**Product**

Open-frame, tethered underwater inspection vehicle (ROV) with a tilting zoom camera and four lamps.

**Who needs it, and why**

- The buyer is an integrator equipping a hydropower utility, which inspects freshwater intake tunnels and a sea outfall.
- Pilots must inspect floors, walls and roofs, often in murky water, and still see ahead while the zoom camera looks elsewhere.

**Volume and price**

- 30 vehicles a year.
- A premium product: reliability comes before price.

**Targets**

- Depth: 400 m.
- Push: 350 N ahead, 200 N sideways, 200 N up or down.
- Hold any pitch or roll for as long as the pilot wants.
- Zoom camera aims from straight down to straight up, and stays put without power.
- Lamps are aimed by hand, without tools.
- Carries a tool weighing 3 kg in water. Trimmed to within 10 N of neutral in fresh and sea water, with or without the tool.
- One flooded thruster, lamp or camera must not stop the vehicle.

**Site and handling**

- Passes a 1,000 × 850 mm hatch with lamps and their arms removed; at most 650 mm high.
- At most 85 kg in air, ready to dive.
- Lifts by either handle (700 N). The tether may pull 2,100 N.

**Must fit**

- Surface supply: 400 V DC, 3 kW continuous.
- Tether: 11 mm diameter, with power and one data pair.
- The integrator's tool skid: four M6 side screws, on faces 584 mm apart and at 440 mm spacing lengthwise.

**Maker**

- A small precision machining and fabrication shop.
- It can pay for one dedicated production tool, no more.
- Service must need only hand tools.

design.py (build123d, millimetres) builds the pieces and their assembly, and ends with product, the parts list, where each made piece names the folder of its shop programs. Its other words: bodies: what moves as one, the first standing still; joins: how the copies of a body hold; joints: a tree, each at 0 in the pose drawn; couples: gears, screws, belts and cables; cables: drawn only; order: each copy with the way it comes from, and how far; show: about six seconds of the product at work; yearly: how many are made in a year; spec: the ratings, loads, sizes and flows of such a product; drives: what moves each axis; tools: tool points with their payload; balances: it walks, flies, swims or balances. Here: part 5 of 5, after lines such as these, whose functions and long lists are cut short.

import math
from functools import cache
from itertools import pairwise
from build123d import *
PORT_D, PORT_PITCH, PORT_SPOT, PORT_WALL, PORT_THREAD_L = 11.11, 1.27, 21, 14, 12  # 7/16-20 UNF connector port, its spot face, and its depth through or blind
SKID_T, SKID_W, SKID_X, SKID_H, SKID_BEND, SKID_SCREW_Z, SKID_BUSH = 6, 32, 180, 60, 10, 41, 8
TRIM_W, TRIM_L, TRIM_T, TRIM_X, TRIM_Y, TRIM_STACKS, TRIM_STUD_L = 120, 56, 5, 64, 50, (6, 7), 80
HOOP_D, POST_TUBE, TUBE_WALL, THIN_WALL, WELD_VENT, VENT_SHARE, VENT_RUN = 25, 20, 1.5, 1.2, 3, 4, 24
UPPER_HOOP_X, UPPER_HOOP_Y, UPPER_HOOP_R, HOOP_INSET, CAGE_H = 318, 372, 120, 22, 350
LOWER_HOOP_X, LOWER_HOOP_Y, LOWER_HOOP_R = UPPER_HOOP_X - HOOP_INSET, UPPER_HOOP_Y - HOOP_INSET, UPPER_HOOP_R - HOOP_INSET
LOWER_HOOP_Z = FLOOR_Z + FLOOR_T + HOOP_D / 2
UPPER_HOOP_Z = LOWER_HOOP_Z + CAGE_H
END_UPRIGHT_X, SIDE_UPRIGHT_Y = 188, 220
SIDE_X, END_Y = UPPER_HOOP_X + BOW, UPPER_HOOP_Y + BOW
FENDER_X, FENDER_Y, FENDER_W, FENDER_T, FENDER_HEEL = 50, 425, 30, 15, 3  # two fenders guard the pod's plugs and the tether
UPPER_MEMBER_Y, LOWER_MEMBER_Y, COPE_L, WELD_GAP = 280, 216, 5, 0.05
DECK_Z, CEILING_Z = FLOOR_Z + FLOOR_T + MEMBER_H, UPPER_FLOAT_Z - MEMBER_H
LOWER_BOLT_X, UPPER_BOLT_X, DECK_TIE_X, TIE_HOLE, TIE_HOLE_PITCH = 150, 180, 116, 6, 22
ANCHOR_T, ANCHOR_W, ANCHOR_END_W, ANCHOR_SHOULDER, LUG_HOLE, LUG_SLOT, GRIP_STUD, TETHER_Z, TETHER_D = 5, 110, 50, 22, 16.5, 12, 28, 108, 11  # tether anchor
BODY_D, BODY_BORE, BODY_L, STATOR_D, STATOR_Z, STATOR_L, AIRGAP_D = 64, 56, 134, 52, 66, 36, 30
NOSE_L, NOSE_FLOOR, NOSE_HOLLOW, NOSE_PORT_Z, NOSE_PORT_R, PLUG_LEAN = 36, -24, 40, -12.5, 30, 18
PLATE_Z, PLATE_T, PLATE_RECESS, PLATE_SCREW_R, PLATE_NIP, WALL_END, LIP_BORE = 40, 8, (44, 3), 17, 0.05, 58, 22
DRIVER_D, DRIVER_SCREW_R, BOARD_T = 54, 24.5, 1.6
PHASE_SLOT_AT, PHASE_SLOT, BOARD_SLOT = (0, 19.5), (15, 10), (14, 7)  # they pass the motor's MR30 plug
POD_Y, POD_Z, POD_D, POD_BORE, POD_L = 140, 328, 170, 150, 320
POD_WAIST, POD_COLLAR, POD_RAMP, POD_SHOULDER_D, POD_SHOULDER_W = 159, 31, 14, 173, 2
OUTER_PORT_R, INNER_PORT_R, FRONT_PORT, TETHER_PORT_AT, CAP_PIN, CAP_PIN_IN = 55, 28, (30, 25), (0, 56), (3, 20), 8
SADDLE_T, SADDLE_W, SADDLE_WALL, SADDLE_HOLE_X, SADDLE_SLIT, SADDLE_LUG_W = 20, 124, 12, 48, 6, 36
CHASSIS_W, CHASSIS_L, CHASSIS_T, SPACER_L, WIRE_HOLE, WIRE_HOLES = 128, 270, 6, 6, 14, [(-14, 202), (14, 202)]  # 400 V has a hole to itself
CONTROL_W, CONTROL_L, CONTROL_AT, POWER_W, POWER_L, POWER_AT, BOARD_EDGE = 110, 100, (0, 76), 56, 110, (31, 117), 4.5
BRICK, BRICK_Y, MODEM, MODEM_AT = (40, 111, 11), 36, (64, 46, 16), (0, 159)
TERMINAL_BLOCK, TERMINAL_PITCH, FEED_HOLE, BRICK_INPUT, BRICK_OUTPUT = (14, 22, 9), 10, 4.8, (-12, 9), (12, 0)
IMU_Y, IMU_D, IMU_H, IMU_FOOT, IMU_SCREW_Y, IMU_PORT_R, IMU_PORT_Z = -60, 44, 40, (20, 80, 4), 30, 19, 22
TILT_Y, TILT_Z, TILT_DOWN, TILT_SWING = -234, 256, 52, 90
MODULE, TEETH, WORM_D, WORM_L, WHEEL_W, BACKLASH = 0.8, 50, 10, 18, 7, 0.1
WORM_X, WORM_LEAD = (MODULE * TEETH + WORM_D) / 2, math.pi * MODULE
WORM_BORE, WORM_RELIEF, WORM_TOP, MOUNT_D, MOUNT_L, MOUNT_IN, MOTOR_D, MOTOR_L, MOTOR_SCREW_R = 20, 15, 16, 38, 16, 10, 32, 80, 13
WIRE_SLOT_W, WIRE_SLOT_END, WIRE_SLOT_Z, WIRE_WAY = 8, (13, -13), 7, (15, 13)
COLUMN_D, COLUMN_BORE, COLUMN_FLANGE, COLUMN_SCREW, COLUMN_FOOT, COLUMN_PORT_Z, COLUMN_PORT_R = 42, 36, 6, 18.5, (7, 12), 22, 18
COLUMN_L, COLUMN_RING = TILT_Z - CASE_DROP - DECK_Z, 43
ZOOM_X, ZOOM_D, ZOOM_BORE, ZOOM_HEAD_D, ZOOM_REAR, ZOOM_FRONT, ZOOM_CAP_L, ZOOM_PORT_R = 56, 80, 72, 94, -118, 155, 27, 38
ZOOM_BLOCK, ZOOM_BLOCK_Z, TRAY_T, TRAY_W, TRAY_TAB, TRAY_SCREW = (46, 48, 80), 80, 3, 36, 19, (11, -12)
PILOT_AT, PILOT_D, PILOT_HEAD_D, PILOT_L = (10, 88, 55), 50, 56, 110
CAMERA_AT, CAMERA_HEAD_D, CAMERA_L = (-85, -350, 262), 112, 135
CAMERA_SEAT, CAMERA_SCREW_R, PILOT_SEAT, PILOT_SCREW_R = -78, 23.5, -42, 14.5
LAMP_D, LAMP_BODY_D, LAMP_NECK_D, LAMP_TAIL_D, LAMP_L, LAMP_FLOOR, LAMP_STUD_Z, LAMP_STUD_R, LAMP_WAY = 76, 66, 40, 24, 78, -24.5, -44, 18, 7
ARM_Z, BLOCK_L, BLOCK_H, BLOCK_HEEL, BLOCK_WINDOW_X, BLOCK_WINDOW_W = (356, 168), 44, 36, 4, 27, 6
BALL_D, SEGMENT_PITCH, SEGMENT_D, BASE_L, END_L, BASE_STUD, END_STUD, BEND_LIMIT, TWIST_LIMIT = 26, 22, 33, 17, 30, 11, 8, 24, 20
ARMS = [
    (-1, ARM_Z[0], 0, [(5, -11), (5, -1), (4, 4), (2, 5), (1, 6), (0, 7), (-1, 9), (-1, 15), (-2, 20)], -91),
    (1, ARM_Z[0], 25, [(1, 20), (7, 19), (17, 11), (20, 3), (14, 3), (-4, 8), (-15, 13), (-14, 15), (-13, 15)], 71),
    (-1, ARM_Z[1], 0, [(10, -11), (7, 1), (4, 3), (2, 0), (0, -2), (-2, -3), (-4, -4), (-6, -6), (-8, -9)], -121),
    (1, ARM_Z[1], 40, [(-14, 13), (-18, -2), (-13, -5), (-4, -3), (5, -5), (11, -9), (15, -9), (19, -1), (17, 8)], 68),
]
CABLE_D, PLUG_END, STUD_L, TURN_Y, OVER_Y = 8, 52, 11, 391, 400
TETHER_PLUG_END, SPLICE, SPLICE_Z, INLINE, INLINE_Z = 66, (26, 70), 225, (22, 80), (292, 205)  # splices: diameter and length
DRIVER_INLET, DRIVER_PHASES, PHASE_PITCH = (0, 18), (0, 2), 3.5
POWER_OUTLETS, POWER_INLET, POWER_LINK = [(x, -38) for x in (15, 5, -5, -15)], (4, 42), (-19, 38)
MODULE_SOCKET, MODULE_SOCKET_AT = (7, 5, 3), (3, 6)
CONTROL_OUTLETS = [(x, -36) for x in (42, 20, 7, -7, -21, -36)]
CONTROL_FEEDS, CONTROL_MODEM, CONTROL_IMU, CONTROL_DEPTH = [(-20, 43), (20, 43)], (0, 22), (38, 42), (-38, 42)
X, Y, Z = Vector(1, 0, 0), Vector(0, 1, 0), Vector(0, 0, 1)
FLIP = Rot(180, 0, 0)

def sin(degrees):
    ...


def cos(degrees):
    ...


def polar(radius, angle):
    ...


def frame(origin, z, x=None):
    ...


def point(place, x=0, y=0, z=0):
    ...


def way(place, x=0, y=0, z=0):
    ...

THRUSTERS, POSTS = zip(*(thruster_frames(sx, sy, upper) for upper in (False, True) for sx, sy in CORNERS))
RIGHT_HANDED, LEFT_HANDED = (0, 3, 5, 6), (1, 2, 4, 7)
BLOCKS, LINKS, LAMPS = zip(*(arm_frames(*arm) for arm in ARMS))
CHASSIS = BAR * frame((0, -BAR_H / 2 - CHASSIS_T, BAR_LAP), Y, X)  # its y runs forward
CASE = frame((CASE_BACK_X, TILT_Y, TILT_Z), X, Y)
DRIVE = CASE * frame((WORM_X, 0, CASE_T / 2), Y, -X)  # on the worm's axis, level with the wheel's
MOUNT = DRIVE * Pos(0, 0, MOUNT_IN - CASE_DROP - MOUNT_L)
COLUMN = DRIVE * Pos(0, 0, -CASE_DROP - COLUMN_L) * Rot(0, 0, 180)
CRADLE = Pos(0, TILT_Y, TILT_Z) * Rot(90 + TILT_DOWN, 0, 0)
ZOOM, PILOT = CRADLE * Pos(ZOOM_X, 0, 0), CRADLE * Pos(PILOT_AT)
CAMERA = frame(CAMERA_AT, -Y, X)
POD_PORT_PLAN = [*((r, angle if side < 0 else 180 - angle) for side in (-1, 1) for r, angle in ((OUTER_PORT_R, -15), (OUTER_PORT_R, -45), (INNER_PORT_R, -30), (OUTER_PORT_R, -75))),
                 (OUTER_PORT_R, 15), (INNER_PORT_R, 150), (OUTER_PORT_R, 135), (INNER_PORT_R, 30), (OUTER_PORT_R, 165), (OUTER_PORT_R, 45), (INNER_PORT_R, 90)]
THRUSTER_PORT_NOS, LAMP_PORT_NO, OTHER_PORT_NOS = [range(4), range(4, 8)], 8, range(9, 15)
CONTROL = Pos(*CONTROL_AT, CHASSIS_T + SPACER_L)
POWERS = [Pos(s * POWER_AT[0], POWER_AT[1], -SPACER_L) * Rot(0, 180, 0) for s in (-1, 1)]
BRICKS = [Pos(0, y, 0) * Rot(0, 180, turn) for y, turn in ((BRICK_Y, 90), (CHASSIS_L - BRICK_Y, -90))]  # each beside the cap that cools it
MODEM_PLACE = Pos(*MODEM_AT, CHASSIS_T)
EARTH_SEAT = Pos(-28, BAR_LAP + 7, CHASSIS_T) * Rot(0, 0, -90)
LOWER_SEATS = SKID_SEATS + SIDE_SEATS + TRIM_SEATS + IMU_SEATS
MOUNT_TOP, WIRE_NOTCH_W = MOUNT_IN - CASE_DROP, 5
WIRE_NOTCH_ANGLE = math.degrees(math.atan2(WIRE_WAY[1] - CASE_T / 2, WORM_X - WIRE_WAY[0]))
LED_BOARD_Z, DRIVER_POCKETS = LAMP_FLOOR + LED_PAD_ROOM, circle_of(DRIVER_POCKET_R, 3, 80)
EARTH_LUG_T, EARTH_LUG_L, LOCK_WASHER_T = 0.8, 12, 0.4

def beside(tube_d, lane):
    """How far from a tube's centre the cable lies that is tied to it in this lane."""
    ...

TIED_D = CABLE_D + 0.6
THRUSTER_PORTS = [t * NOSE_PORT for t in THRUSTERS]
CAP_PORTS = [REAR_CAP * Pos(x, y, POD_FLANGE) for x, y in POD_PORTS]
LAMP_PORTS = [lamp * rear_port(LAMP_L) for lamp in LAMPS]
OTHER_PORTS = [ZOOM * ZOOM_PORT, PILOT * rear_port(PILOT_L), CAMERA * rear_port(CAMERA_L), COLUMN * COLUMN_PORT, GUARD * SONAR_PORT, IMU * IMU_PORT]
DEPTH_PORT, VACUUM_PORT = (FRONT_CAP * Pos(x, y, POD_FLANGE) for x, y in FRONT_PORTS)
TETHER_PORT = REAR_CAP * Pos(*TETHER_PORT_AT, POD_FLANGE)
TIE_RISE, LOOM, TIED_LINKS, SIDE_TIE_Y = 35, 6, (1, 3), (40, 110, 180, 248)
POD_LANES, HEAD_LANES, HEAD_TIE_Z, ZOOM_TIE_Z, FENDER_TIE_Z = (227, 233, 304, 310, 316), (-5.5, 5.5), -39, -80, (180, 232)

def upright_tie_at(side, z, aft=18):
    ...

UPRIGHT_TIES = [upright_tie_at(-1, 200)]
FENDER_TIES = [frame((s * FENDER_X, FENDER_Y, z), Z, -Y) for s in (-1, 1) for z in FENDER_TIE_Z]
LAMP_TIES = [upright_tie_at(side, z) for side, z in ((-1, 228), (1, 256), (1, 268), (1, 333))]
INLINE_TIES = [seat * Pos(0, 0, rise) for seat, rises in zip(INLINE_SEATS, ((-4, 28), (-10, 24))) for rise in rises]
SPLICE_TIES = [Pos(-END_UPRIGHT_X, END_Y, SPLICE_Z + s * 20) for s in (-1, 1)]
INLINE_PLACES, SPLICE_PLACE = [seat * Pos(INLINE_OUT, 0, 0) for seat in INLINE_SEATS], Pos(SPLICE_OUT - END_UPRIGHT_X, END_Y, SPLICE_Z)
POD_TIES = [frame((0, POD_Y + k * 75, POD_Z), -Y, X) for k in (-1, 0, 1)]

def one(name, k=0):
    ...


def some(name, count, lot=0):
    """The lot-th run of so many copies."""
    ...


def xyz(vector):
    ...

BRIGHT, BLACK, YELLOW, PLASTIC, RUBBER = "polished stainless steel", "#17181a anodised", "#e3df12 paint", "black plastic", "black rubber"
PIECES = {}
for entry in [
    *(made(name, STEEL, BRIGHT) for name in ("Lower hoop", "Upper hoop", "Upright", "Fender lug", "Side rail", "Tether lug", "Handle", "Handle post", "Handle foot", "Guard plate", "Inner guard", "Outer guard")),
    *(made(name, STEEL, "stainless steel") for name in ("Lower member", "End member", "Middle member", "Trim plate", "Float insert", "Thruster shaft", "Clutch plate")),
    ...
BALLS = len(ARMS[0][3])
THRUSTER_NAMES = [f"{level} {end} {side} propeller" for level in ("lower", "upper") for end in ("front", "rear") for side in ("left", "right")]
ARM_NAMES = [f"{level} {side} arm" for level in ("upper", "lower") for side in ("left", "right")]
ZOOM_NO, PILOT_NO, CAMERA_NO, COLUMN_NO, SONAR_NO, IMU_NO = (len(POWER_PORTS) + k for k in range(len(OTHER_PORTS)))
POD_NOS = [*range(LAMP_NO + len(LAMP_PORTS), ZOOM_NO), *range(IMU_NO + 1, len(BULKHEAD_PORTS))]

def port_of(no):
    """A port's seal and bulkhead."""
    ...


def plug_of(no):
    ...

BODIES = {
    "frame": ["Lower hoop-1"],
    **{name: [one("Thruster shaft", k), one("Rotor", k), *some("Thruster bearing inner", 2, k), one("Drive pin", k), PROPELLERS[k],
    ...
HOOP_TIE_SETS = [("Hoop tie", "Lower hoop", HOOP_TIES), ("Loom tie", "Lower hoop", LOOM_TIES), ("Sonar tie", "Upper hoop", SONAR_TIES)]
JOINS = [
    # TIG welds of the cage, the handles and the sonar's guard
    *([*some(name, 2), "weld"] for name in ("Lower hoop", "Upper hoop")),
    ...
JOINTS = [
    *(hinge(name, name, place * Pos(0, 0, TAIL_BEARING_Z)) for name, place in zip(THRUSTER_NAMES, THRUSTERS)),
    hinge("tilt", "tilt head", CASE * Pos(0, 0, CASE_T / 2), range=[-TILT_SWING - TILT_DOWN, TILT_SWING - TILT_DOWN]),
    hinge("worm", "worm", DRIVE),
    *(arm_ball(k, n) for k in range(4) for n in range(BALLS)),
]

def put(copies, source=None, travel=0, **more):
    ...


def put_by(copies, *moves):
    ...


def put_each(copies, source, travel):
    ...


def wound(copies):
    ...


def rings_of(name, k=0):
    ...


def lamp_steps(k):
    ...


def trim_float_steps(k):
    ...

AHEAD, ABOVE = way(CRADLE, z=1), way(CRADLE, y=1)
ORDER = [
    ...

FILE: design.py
    {"group": "tilt unit", "steps": [
        put("Tilt case-1"), put(rings_of("Worm top bearing"), -Z, 70), put("Angle sensor-1", X, 50), put("@tilt output", X, 45),
        # The worm is screwed into the wheel's throat
        put("@tilt worm", -Z, 70, lead=WORM_LEAD, at=xyz(DRIVE.position)), put("@tilt drive", -Z, 30), put("@tilt lid", X, 40), put(some("Cover screw", 4), X, 30),
        {"group": "column", "steps": [put("Tilt column-1"), put("Column O-ring-1", Z, 10), *put_each(port_of(COLUMN_NO), Y, 20)]},
        put("@column", -Z, 100), put(some("Flange screw", 4), -Z, 150), put("Cradle key-1", ABOVE, 10), put("@cradle", X, 30), put("Cradle screw-1", AHEAD, 60),
        put("@zoom camera", way(CRADLE, *polar(1, -20)), 100), wound(some("Zoom band", 2)), put("@pilot camera", ABOVE, 60), wound(some("Pilot band", 2))]},
    put_by("@tilt unit", Z * 15, -Y * 400), put(some("Column screw", 4), -Z, 30),
    {"group": "fixed camera", "steps": [
        put("Camera housing-1"), *put_each(port_of(CAMERA_NO), Y, 20), put("Camera module-1", -Y, 110), put(some("Module screw", 2, 1), -Y, 90),
        put("Window O-ring-2", -Y, 30), put("Camera window-2", -Y, 35), put("Camera ring-1", -Y, 20), put("Camera hanger-1", Y, 110), put(one("Pinch screw", 8), X, 70)]},
    put_by("@fixed camera", -Z * 14, -Y * 250), put(some("Post screw", 2, 8), Z, 30),

    *(put(one("Thruster plug", k), way(port, z=1), 16) for k, port in enumerate(THRUSTER_PORTS)),
    *(put(plug_of(ZOOM_NO + k), way(port, z=1), 16) for k, port in enumerate(OTHER_PORTS[:4])),
    put([*map(plug_of, POD_NOS), "Tether plug-1"], Y, 100),
    put("Tether grip-1", Y, 40), put("Tether nut-1", -Y, 30), put(some("Fender", 2), Y, 80),
    *(put(some(f"Fender {part}", 2, k), side * s, 40) for k, side in enumerate((-X, X)) for part, s in (("screw", 1), ("washer", -1), ("nut", -1))),
    put("Lamp splice-1", Y, 40), put(some("Inline splice", 2), -Y, 60), wound(["Head tie-1", "Zoom tie-1", "Deck tie-1"]),
    *(wound(some(name, len(places))) for name, _, places in HOOP_TIE_SETS),
    wound([tie for name, places in (("Upright", UPRIGHT_TIES), ("Lamp", LAMP_TIES), ("Inline", INLINE_TIES), ("Splice", SPLICE_TIES), ("Pod", POD_TIES), ("Fender", FENDER_TIES))
           for tie in some(f"{name} tie", len(places))]),

    {"group": "lower float", "steps": [
        put("Lower float-1"), *(put(one("Float insert", k), way(seat, z=1), 35) for k, seat in enumerate(LOWER_SEATS)), put(some("Float sleeve", 4), -Z, 80),
        put("Floor plate-1", Z, 25), put(some("Trim stud", 2), Z, 20)]},
    put("@lower float", -Z, 90), put(some("Float washer", 4), -Z, 25), put(some("Lower float bolt", 4), -Z, 100), put(some("Float nut", 4), Z, 20),
    {"group": "inertial unit", "steps": [put("Inertial unit-1"), *put_each(port_of(IMU_NO), -X, 20), put(plug_of(IMU_NO), -X, 20)]},
    put_by("@inertial unit", Z * 50, -Y * IMU_Y, X * 450), put_by(some("Inertial screw", 2), Z * 65, -Y * IMU_Y, X * 450),
    put(some("Skid", 2), -Z, 70), *(put(some(f"Skid {part}", 2, k), end, 60) for k, end in enumerate((-Y, Y)) for part in ("bush", "washer", "screw")),
    put(["Side screw-1", "Side screw-3"], -X, 70), put(["Side screw-2", "Side screw-4"], X, 70),
    {"group": "upper float", "steps": [put("Upper float-1"), put(some("Float insert", 2, len(LOWER_SEATS) // 2), Z, 35), put(some("Float sleeve", 2, 2), Z, 85)]},
    put("@upper float", Z, 110), *(step for k in range(2) for step in trim_float_steps(k)),
    put("@left handle", Z, 110), put("@right handle", Z, 110), put_by(some("Handle screw", 2), -Z * 32, -Y * 160), put_by(some("Handle screw", 2, 1), -Z * 32, Y * 160),
    put_by("Handle screw-5", -Z * 32, -X * 130), put_by("Handle screw-6", -Z * 32, X * 130),
    {"group": "sonar", "steps": [put("Sonar-1"), *put_each(port_of(SONAR_NO), -Z, 20), put(plug_of(SONAR_NO), -Z, 20)]},
    {"group": "guard", "steps": [put("Guard plate-1"), put("Inner guard-1", Z, 10), put("Outer guard-1", Z, 85)]},
    put("@sonar", Z, 125), put("@guard", Z, 65), put(some("Guard screw", 2), Z, 100),
    *(step for k in range(4) for step in lamp_steps(k)),
    *(put_by(one("Trim plate", n * TRIM_STACKS[0] + k), Z * (TRIM_STUD_L - k * TRIM_T), -Y * TRIM_Y, X * side * 380) for n, side in enumerate((-1, 1)) for k in range(TRIM_STACKS[n])),
    put(some("Trim nut", 2), Z, 40),
]


# ---------------------------------------------------------------- cables
def cable(d, *corners, finish=RUBBER, bend=11):
    """Runs through corners, rounded to as many diameters as bend allows. A corner is a point, or (body, point) where it rides on what moves."""
    bodies, spots = zip(*((c[0], Vector(c[1])) if isinstance(c, tuple) and len(c) == 2 else ("frame", Vector(c)) for c in corners))
    legs = [b - a for a, b in pairwise(spots)]
    turns = [0, *(math.tan(math.radians(a.get_angle(b)) / 2) for a, b in pairwise(legs)), 0]
    stops = [(bodies[0], spots[0], legs[0])]
    for k in range(1, len(legs)):
        radius = min(bend * d, *(legs[n].length / (turns[n] + turns[n + 1] + 1e-9) for n in (k - 1, k)))
        stops += [(bodies[k], spots[k] + leg.normalized() * sign * radius * turns[k], leg) for leg, sign in ((legs[k - 1], -1), (legs[k], 1))]
    stops.append((bodies[-1], spots[-1], legs[-1]))
    kept = [stops[0], *(stop for before, stop in pairwise(stops) if (stop[1] - before[1]).length > 0.05)]
    return {"d": d, "finish": finish, "through": [[body, xyz(at), xyz(heading.normalized())] for body, at, heading in kept]}


def on(body, place, *corners):
    return [(body, point(place, *corner)) for corner in corners]


def from_plug(port, run, body="frame"):
    return on(body, port, (0, 0, PLUG_END), (0, 0, PLUG_END + run))


def is_inner(port_no):
    return POD_PORT_PLAN[port_no][0] == INNER_PORT_R


def to_pod(port_no, x, z=None):
    """Across the connector cap from x and into a plug; those of the inner ring pass over the others."""
    end = point(CAP_PORTS[port_no], z=PLUG_END)
    y = OVER_Y if is_inner(port_no) else TURN_Y
    return [(x, y, z or end.Z), (end.X, y, end.Z), end]

def lane(k, upper=False):
    """Half width, half length, corner radius and height of the k-th cable's run inside a hoop."""
    inset, rise, _ = Vector(beside(HOOP_D, k // 2), 0 if upper else (k % 2 - 0.5) * (CABLE_D + 0.3)).rotate(Axis.Z, TIE_RISE)
    if upper:
        return UPPER_HOOP_X - inset, UPPER_HOOP_Y - inset, UPPER_HOOP_R - inset, UPPER_HOOP_Z - rise
    return LOWER_HOOP_X - inset, LOWER_HOOP_Y - inset, LOWER_HOOP_R - inset, LOWER_HOOP_Z + rise


def along_side(side, k, y):
    x, _, _, z = lane(k)
    return side * x, y, z


def into_side(side, k, y):
    """Down into a lane at y, and straight before the first tie aft of the front upright."""
    return [along_side(side, k, y), along_side(side, k, -SIDE_TIE_Y[2] - 3)]


def round_corner(sx, sy, k, upper=False):
    """From a hoop's side round its corner to its bow or stern."""
    x, y, radius, z = lane(k, upper)
    cut = radius * (2 - math.sqrt(2))
    return [(sx * x, sy * (y - cut), z), (sx * (x - cut), sy * y, z)]


def up_the_stern(side, k, port_no):
    """Round the lower hoop's corner and up inside a fender; the cable of a port in the inner ring lies next to it."""
    end, inner = point(CAP_PORTS[port_no], z=PLUG_END), is_inner(port_no)
    x, y, (_, stern, _, z) = side * FENDER_X, FENDER_Y - beside(0, not inner), lane(k % 2)
    to_hoop = [(side * 168, stern, z)] * (k > 1)
    return [*round_corner(side, 1, k), *to_hoop, (side * (110 + 12 * inner), stern, z), (side * (80 + 12 * inner), LOWER_HOOP_Y + 8, 118), (x, y, 150 - 8 * inner), (x, y, FENDER_TIE_Z[0] - 4),
            (x, y, FENDER_TIE_Z[-1] + 12), (end.X, y - 10, end.Z), end]


def down_upright(side, k, *heights):
    spot = point(upright_tie_at(side, 0), beside(POST_TUBE, k))
    return [(spot.X, spot.Y, z) for z in heights]


def through_splice(n, above, below):
    half = INLINE[1] / 2
    return [point(INLINE_PLACES[n], z=z) for z in (half + above, half, -half, -half - below)]


def along_pod(k):
    """Over a saddle, through the ties on the pod's waist, and over the other saddle."""
    tied, clear = beside(POD_WAIST, 0), beside(POD_D, 0) + SADDLE_WALL + 1
    runs = [(clear + 8, 0), (tied, POD_TIES[0].position.Y - 16), (tied, POD_TIES[-1].position.Y + 12), (clear, UPPER_MEMBER_Y - 18), (clear, UPPER_MEMBER_Y + 32)]
    return [(r * cos(POD_LANES[k]), y, POD_Z + r * sin(POD_LANES[k])) for r, y in runs]


def off_the_head(k):
    """Along the zoom camera to its tie, then down in a bight to the deck's tie. The bight needs nearly the same length at any tilt."""
    x, y = polar(beside(ZOOM_D, 0), HEAD_LANES[k])
    deck_x, deck_z = DECK_TIE_X + (k - 0.5) * TIED_D, DECK_Z + TIED_D / 2
    return [*on("tilt head", ZOOM, (x, y, ZOOM_TIE_Z - 48), (x, y, HEAD_TIE_Z + 12)), (deck_x + 3 + 8 * k, -266, 238), (deck_x + 12, -215, 172), (deck_x + 5, -276, 126),
            (deck_x + 4, -276, deck_z), (deck_x, -LOWER_MEMBER_Y - 12, deck_z), (deck_x, 22 - LOWER_MEMBER_Y, deck_z), *along_pod(3 + k)]


def along_arm(k):
    """From a lamp's plug in a loop to the arm, and along it to the clamp."""
    name, links, lift = ARM_NAMES[k], LINKS[k], beside(SEGMENT_D, 0)
    start = from_plug(LAMP_PORTS[k], 28, f"{name} {BALLS}")
    aft, landing = way(LAMP_PORTS[k], z=1), point(links[TIED_LINKS[-1]], lift, 0, 34)
    across = landing - start[1][1]
    loop = start[1][1] + (across - aft * across.dot(aft)).normalized() * 66
    tied = [corner for n in TIED_LINKS[::-1] for corner in on(f"{name} {n + 1}", links[n], (lift, 0, 12), (lift, 0, -12))]
    return [*start, (start[0][0], loop), (tied[0][0], landing), *tied[1:]]


def round_upright(k):
    """Over an arm's clamp and inboard in front of the upright."""
    side, z = ARMS[k][:2]
    return [point(BLOCKS[k], 34, -side * 6, BLOCK_H / 2 + 6), (side * (SIDE_X - 16), -SIDE_UPRIGHT_Y - 27, z + 24)]


def to_splice(k):
    """From the k-th lane on the left, round the stern's corner and up into the lamps' splice."""
    spot, (before, after) = Vector(polar(6, (45, 135, 315, 225)[k])), map(Vector, round_corner(-1, 1, k))
    foot, tied = point(SPLICE_PLACE, z=-SPLICE[1] / 2) + spot, before + (after - before) * 0.75
    return [before, tied, tied + Vector(55, 41, 32), (foot.X, foot.Y, before.Z + 70), foot]


def across_bow(k):
    return [*round_corner(1, -1, k), *round_corner(-1, -1, k)[::-1], *to_splice(k)]


def thruster_cables(side):
    """The four of one side, each to its own port."""
    n = (side + 1) // 2
    lower_front, lower_rear, upper_front, upper_rear = (THRUSTER_PORTS[n + 2 * k] for k in range(4))
    ports, first = THRUSTER_PORT_NOS[n], 0 if side > 0 else LOOM - 2
    descent = through_splice(n, 15, 12) if side > 0 else down_upright(side, 0, 274, 180)
    return [
        cable(CABLE_D, *from_plug(lower_front, 30), along_side(side, first, -282), *up_the_stern(side, first, ports[1])),
        cable(CABLE_D, *from_plug(lower_rear, 42), (side * 66, 310, 100), (side * 14, TURN_Y, 205), *to_pod(ports[3], side * 14, 230)[1:]),
        cable(CABLE_D, *from_plug(upper_front, 32), *descent, *into_side(side, first + 1, -210), *up_the_stern(side, first + 1, ports[2])),
        cable(CABLE_D, *from_plug(upper_rear, 68), *to_pod(ports[0], 0)[1:]),
    ]


TETHER_LOOP_Y = point(TETHER_PORT, z=TETHER_PLUG_END).Y + 3 * TETHER_D + 1
OUTSIDE = [
    *thruster_cables(-1), *thruster_cables(1),
    cable(CABLE_D, *along_arm(0), point(BLOCKS[0], 34, 12, BLOCK_H / 2 + 8), *through_splice(0, 60, 9), *down_upright(-1, 1, 210, 188), *into_side(-1, 3, -231), *to_splice(3)),
    cable(CABLE_D, *along_arm(1), *round_upright(1), *down_upright(1, 0, 354, 150), *across_bow(0)),
    cable(CABLE_D, *along_arm(2), (-380, -244, 194), (-386, -266, 86), (-306, -280, 128), along_side(-1, 2, -274), *to_splice(2)),
    cable(CABLE_D, *along_arm(3), *round_upright(3), *across_bow(1)),
    cable(CABLE_D, point(SPLICE_PLACE, z=SPLICE[1] / 2), *to_pod(LAMP_PORT_NO, SPLICE_PLACE.position.X)),
    cable(CABLE_D, *from_plug(OTHER_PORTS[0], 26, "tilt head"), *on("tilt head", ZOOM, (52, -116, -132)), *off_the_head(0), *to_pod(OTHER_PORT_NOS[0], 132, 370)),
    cable(CABLE_D, *from_plug(OTHER_PORTS[1], 27, "tilt head"), *on("tilt head", ZOOM, (34, 56, -131)), *off_the_head(1), *to_pod(OTHER_PORT_NOS[1], 142)),
    cable(CABLE_D, *from_plug(OTHER_PORTS[2], 45), *along_pod(0), *to_pod(OTHER_PORT_NOS[2], -112)),
    cable(CABLE_D, *from_plug(OTHER_PORTS[3], 20), (46, -86, 118), *along_pod(2), *to_pod(OTHER_PORT_NOS[3], 112)),
    cable(CABLE_D, *from_plug(OTHER_PORTS[5], 32), (-70, -40, 200), *along_pod(1), *to_pod(OTHER_PORT_NOS[5], -92, 370)),
    cable(CABLE_D, *from_plug(OTHER_PORTS[4], 32), (-14, -lane(0, True)[1], lane(0, True)[3]), *round_corner(1, -1, 0, True)[::-1], *round_corner(1, 1, 0, True),
          (-70, lane(0, True)[1], lane(0, True)[3]), (-120, 366, 392), *to_pod(OTHER_PORT_NOS[4], -104)),
    # The tether: a slack loop from its port, inside the fenders, to the anchor that takes the pull, then away astern
    cable(TETHER_D, *on("frame", TETHER_PORT, (0, 0, TETHER_PLUG_END)), (0, TETHER_LOOP_Y, TETHER_PORT.position.Z), (0, TETHER_LOOP_Y, 192), (0, 250, 192), (0, 250, TETHER_Z), (0, 580, TETHER_Z),
          (200, 780, 50), (480, 860, TETHER_D / 2), (700, 860, TETHER_D / 2), finish="#d8d420 plastic"),
]

LEAD, THIN_LEAD, POWER_LEAD, PHASE_LEAD = 3, 1.5, 4, 1.8  # a thruster's supply and phases are 1 mm2
SIGNAL_LEAD, FEED_WIRE = 2, 6.5  # each pole of a converter's output has a silicone wire of 10 mm2


def from_stud(port, run, body="frame"):
    return on(body, port, (0, 0, -STUD_L), (0, 0, -STUD_L - run))


def into_socket(board, socket, run):
    return on("frame", board, (*socket, BOARD_T + run), (*socket, BOARD_T))


def service_loop(x, y, z, r, turns, pitch):
    """The corners of a lead that rises through x, y, z and winds there, on the -x side, turn beside turn."""
    square = [(0, r), (-2 * r, r), (-2 * r, -r), (0, -r)]
    return [(x + dx, y + pitch * (n + k / 3), z + dz) for n in range(turns) for k, (dx, dz) in enumerate(square)]


def camera_lead(body, place, length, back, turns):
    """Coiled behind the module: it reaches 90 out of the housing's mouth, and is plugged in there."""
    x, y, middle = MODULE_SOCKET_AT[0], -3, (PORT_WALL - length + back) / 2
    loop = service_loop(x, y, middle, 6.5, turns, SIGNAL_LEAD + 0.05)
    return cable(SIGNAL_LEAD, *on(body, place, (x, y, STUD_L - length), *loop, (x, loop[-1][1], back + MODULE_SOCKET[2])))


def column_leads():
    """The motor's two leads and the angle sensor's are coiled under the motor: they reach 70 out of the column, and are plugged in there."""
    stud, floor, motor = COLUMN_PORT_R - STUD_L, COLUMN_PORT_Z + 14, COLUMN_L + MOUNT_IN - MOUNT_L - MOTOR_L
    loop, r, up = service_loop(-4, -4, (floor + motor) / 2, 5, 5, THIN_LEAD + 0.1), MOTOR_D / 2 + 1, WIRE_NOTCH_ANGLE + 180
    motor_leads = [cable(THIN_LEAD, point(COLUMN, stud, y, COLUMN_PORT_Z), *on("frame", COLUMN * Rot(0, 0, turn), (*loop[0][:2], COLUMN_PORT_Z), *loop, (*loop[-1][:2], motor)), finish=colour)
                   for y, turn, colour in ((3, 195, "red plastic"), (-3, 75, PLASTIC))]
    round_them = [(*polar(r / cos(30), up - 30 - 60 * k), floor + 5 - k / 3) for k in range(11, -1, -1)]
    return [*motor_leads, cable(THIN_LEAD, *on("frame", COLUMN, (stud, 0, COLUMN_PORT_Z), (-2, 0, COLUMN_PORT_Z), (-2, 0, floor + 1.5), *round_them, (*polar(r, up), floor + 5.5)),
                                point(MOUNT, *polar(r, WIRE_NOTCH_ANGLE), 2),
                                *on("frame", CASE, (WIRE_WAY[0], MOUNT_TOP - 1, WIRE_WAY[1]), (WIRE_WAY[0], WIRE_SLOT_END[1] - 2, WIRE_WAY[1]), (11.5, -11.5, WIRE_SLOT_Z + 1.2), (7, -7, WIRE_SLOT_Z + 1.2)))]


def feed_wires(k):
    """From a converter's screw terminals to its power board, side by side, and soldered in there. The rear converter's pass between the two boards' sockets."""
    brick, board, top, depth = BRICKS[k], POWERS[k], BRICK[2] + TERMINAL_BLOCK[2], 41
    wires = []
    for s, colour in ((-1, "red rubber"), (1, RUBBER)):
        terminal, inlet = (at + X * s * TERMINAL_PITCH / 2 for at in (point(brick, *BRICK_OUTPUT, top), point(board, *POWER_INLET, BOARD_T)))
        between = [(terminal.X, POWER_AT[1] - 20, -depth)] * (k == 0)
        wires.append(cable(FEED_WIRE, *on("frame", CHASSIS, terminal, (terminal.X, terminal.Y, -depth), *between, (inlet.X, inlet.Y, -depth), inlet), finish=colour, bend=3.2))
    return wires


def thruster_leads(k):
    """The supply makes a loop in the nose cap: 160 long, it is plugged in with the cap a hand's breadth off the tube."""
    board, r, z = THRUSTERS[k] * Pos(0, 0, PLATE_Z) * FLIP, 12.5, NOSE_PORT_Z
    loop = [(NOSE_PORT_R - STUD_L, 0, z), (-r, 0, z), (-r, 0, z + 2 * r), (r, -2, z + 2 * r), (r, -5, z), (-r, -6, z), (-r + 2, -9, z + 2 * r - 4)]
    phases = [cable(PHASE_LEAD, *into_socket(board, (DRIVER_PHASES[0] + x, DRIVER_PHASES[1]), 20)[::-1],
                    *on("frame", THRUSTERS[k], *((PHASE_SLOT_AT[0] + x, PHASE_SLOT_AT[1], z) for z in (PLATE_Z - BOARD_T - 20, STATOR_Z - 6))))
              for x in (-PHASE_PITCH, 0, PHASE_PITCH)]
    return [cable(POWER_LEAD, *on("frame", THRUSTERS[k], *loop), *into_socket(board, DRIVER_INLET, 17)), *phases]


def port_lead(d, port_no, board, socket, run):
    """From a port's back, over the sockets, and down into its own."""
    return cable(d, *from_stud(CAP_PORTS[port_no], 22), *into_socket(CHASSIS * board, socket, run))


def thruster_lead(side, k, port_no, socket):
    """From a port's back, under the rear converter and up into its socket."""
    board = POWERS[side < 0]
    x = point(board, *socket).X
    run = (28, 34, 30, 38)[k]
    return cable(POWER_LEAD, *from_stud(CAP_PORTS[port_no], 14), *on("frame", CHASSIS, (x, 20, -SPACER_L - BOARD_T - run + 4 * (k == 0))), *into_socket(CHASSIS * board, socket, run))


CONTROL_PORT_NOS = [LAMP_PORT_NO, *(OTHER_PORT_NOS[k] for k in (4, 2, 0, 1, 3))]  # as the control board's outlets stand, from left to right
HIGH_HOLE, LOW_HOLE = WIRE_HOLES
INSIDE = [
    *(lead for k in range(8) for lead in thruster_leads(k)),
    *(cable(LEAD, *from_stud(port, LAMP_L + LED_BOARD_Z - STUD_L, f"{name} {BALLS}")) for name, port in zip(ARM_NAMES, LAMP_PORTS)),
    cable(LEAD, *from_stud(OTHER_PORTS[0], ZOOM_PORT_R - STUD_L, "tilt head"), ("tilt head", point(ZOOM, z=ZOOM_BLOCK_Z - ZOOM_BLOCK[2] / 2)), bend=3),
    camera_lead("tilt head", PILOT, PILOT_L, PILOT_SEAT - 30, 4), camera_lead("frame", CAMERA, CAMERA_L, CAMERA_SEAT - 24, 5), *column_leads(),
    *(thruster_lead(side, k, no, socket) for n, side in enumerate((-1, 1)) for k, (no, socket) in enumerate(zip(THRUSTER_PORT_NOS[n], POWER_OUTLETS[::side]))),
    *(port_lead(LEAD, no, CONTROL, socket, 20 + 4 * (k % 2)) for k, (no, socket) in enumerate(zip(CONTROL_PORT_NOS, CONTROL_OUTLETS))),
    # The tether's pairs: over the boards, down their own hole and to each converter; its screen to the chassis, and its data pair to the modem
    *(cable(4, *from_stud(TETHER_PORT * Pos(x, 0, 0), 120), *on("frame", CHASSIS, (HIGH_HOLE[0] + x, HIGH_HOLE[1], 60), (HIGH_HOLE[0] + x, HIGH_HOLE[1], -depth)),
            *on("frame", CHASSIS * brick, (*BRICK_INPUT, depth), (*BRICK_INPUT, BRICK[2] + TERMINAL_BLOCK[2])))
      for x, depth, brick in ((2.2, 52, BRICKS[0]), (-2.2, 38, BRICKS[1]))),
    cable(2.5, *from_stud(TETHER_PORT * Pos(-2, -4, 0), 20), *on("frame", CHASSIS * EARTH_SEAT, (0, EARTH_LUG_L + 12, 30), (0, EARTH_LUG_L + 12, 1.8), (0, EARTH_LUG_L, 1.8)), finish="green and yellow plastic"),
    cable(2, *from_stud(TETHER_PORT * Pos(2, -4, 0), 60), *on("frame", CHASSIS * MODEM_PLACE, (-24, -12, 36), (-24, -12, MODEM[2]))),
    *feed_wires(0), *feed_wires(1),
    *(cable(LEAD, *into_socket(CHASSIS * board, POWER_LINK, 24)[::-1], *on("frame", CHASSIS, *((LOW_HOLE[0] + s * 2, LOW_HOLE[1], z) for z in (-26, 46))),
            *into_socket(CHASSIS * CONTROL, feed, 30), bend=3.5) for s, board, feed in zip((-1, 1), POWERS, CONTROL_FEEDS)),
    cable(LEAD, *into_socket(CHASSIS * CONTROL, CONTROL_MODEM, 30)[::-1], *on("frame", CHASSIS * MODEM_PLACE, (0, 0, 38), (0, 0, MODEM[2]))),
    port_lead(LEAD, OTHER_PORT_NOS[5], CONTROL, CONTROL_IMU, 40),
    # The depth sensor's lead has two turns to spare: the front cap comes 190 off the tube before it is unplugged
    cable(SIGNAL_LEAD, *into_socket(CHASSIS * CONTROL, CONTROL_DEPTH, 25)[::-1],
          *on("frame", CHASSIS * frame((CHASSIS.inverse() * DEPTH_PORT).position, Y, -Z), (0, -6, -100), *service_loop(0, -6, -55, 15, 2, 3), (0, 0, -STUD_L))),
]


def thrust(*turns):
    """The propellers' angles after so many turns of push from the nose toward the duct."""
    return {name: 360 * n * (1 if k in RIGHT_HANDED else -1) for k, (name, n) in enumerate(zip(THRUSTER_NAMES, turns))}


product = {
    "name": "Open-frame inspection ROV with four lamp arms",
    "yearly": 30,
    "pieces": PIECES,
    "bodies": BODIES,
    "joins": JOINS,
    "joints": JOINTS,
    "couples": [{"follows": "worm", "drive": "tilt", "ratio": -TEETH, "between": ["Worm-1", "Worm wheel-1"]}],
    # The thrusters' motors drive directly; the tilt's figures are at the head, after a worm of 40% efficiency
    "drives": [*({"joint": name, "by": [one("Stator", k), one("Rotor", k)], "rated": 1.0, "peak": 1.35, "speed": 18000} for k, name in enumerate(THRUSTER_NAMES)),
               {"joint": "tilt", "by": ["Tilt motor-1", "Tilt motor shaft-1"], "rated": 5, "peak": 8, "speed": 20}],
    # A tool skid goes under the lower float, on the four side inserts; trim plates come off for its weight in water
    "tools": [{"on": "Lower float-1", "at": [0, TRIM_Y, SKID_T], "payload_kg": 3}],
    "balances": True,
    # Rails
    #   400 V DC, 12 A: from the surface unit, whose fuse, earth-leakage trip and stop button cut it and so every drive; by the tether to both converters; its screen is earthed to the chassis
    #   48 V, 2 x 45 A (41 A at the thrusters' peak): each converter by two wires of 10 mm2 to its power board, which has four 15 A blade fuses for the thrusters and one of 5 A for the control board.
    #     The two buses meet only behind the control board's diodes, so that either keeps it alive and neither feeds the other
    #   24 V 1.5 A for the wet outlets, each behind its own fuse; 24 V 0.3 A for the modem, and 5 V 0.5 A and 3.3 V for the controller, which ride out a blowing fuse: all made on the control board
    # Consumers
    #   8 thrusters, 7.3 A rated and 10 A peak: each its own driver board (three 10 A half-bridges, sensorless, RS-485; a shunt limits the current to the peak; leak and heat sensors)
    #     and its cable from a power board, pin for pin. Supply plugs are XT30 (2+2) and phase plugs MR30, both 15 A.
    #     Each has its own RS-485 line from the power board's hub, with transceivers that stand 70 V at both ends: a flooded thruster silences no other.
    #     The control board caps their total power, so that the surface unit gives at most 3 kW
    #   tilt motor, 0.25 A rated: the control board's H-bridge, which limits it to 0.4 A; its cable also brings the angle sensor's 5 V and signal. The worm locks itself: no brake
    #   4 lamps, 48 V 0.27 A, each with its constant-current driver: a dimmer and a fuse each on the control board, one cable to the splice, and from there a cable along each arm
    #   3 cameras and the sonar, 24 V: a cable each to the control board, which passes their pairs on to the modem and the tether's data pair; the zoom's has an RS-485 pair for zoom and focus
    #   inertial unit, 24 V: a cable to the control board, with an RS-485 line of its own
    #   depth sensor, 5 V: a lead to the control board, whose humidity sensor warns of a leak. There is no fan: each converter lies on the chassis beside a wet cap
    "cables": OUTSIDE + INSIDE,
    "order": ORDER,
    "show": [{"light": True, "seconds": 0.5},
             {"move": {**thrust(3, 3, -3, -3, 2, 2, -2, -2), "tilt": -TILT_DOWN - 45}, "seconds": 2.5, "steady": True},
             {"move": {**thrust(5, 1, -5, -1, 2, 2, -2, -2), "tilt": -TILT_DOWN}, "seconds": 1.5, "steady": True},
             {"move": {**thrust(5, 1, -5, -1, -1, -1, -5, -5), "tilt": TILT_SWING - TILT_DOWN}, "seconds": 2, "steady": True}],
    # At 100 N a thruster it pushes 410 N ahead, 240 N sideways and 270 N up or down, and turns about every axis with some 100 N m.
    # The tether lifts it with 2.8 times its weight, and either handle its weight.
    # Its centre of buoyancy lies 9 to 17 mm over that of its mass, so that the thrusters can hold it in any attitude
    "spec": {"grams": 62000, "ip": 68, "volts": 400, "watts": 3000,
             "work": [{"drive": "tilt", "by": "motor", "out": "tilt", "travel": 2 * TILT_SWING, "newtons": 3000, "rated": 5000}],
             "loads": [{"on": "Tether grip-1", "newtons": 2100, "way": [0, 1, 0]}, {"on": "Handle-1", "newtons": 746, "way": [0, 0, 1]},
                       {"on": "Right propeller-1", "newtons": 100, "way": xyz(way(THRUSTERS[0], z=-1))}]},
}
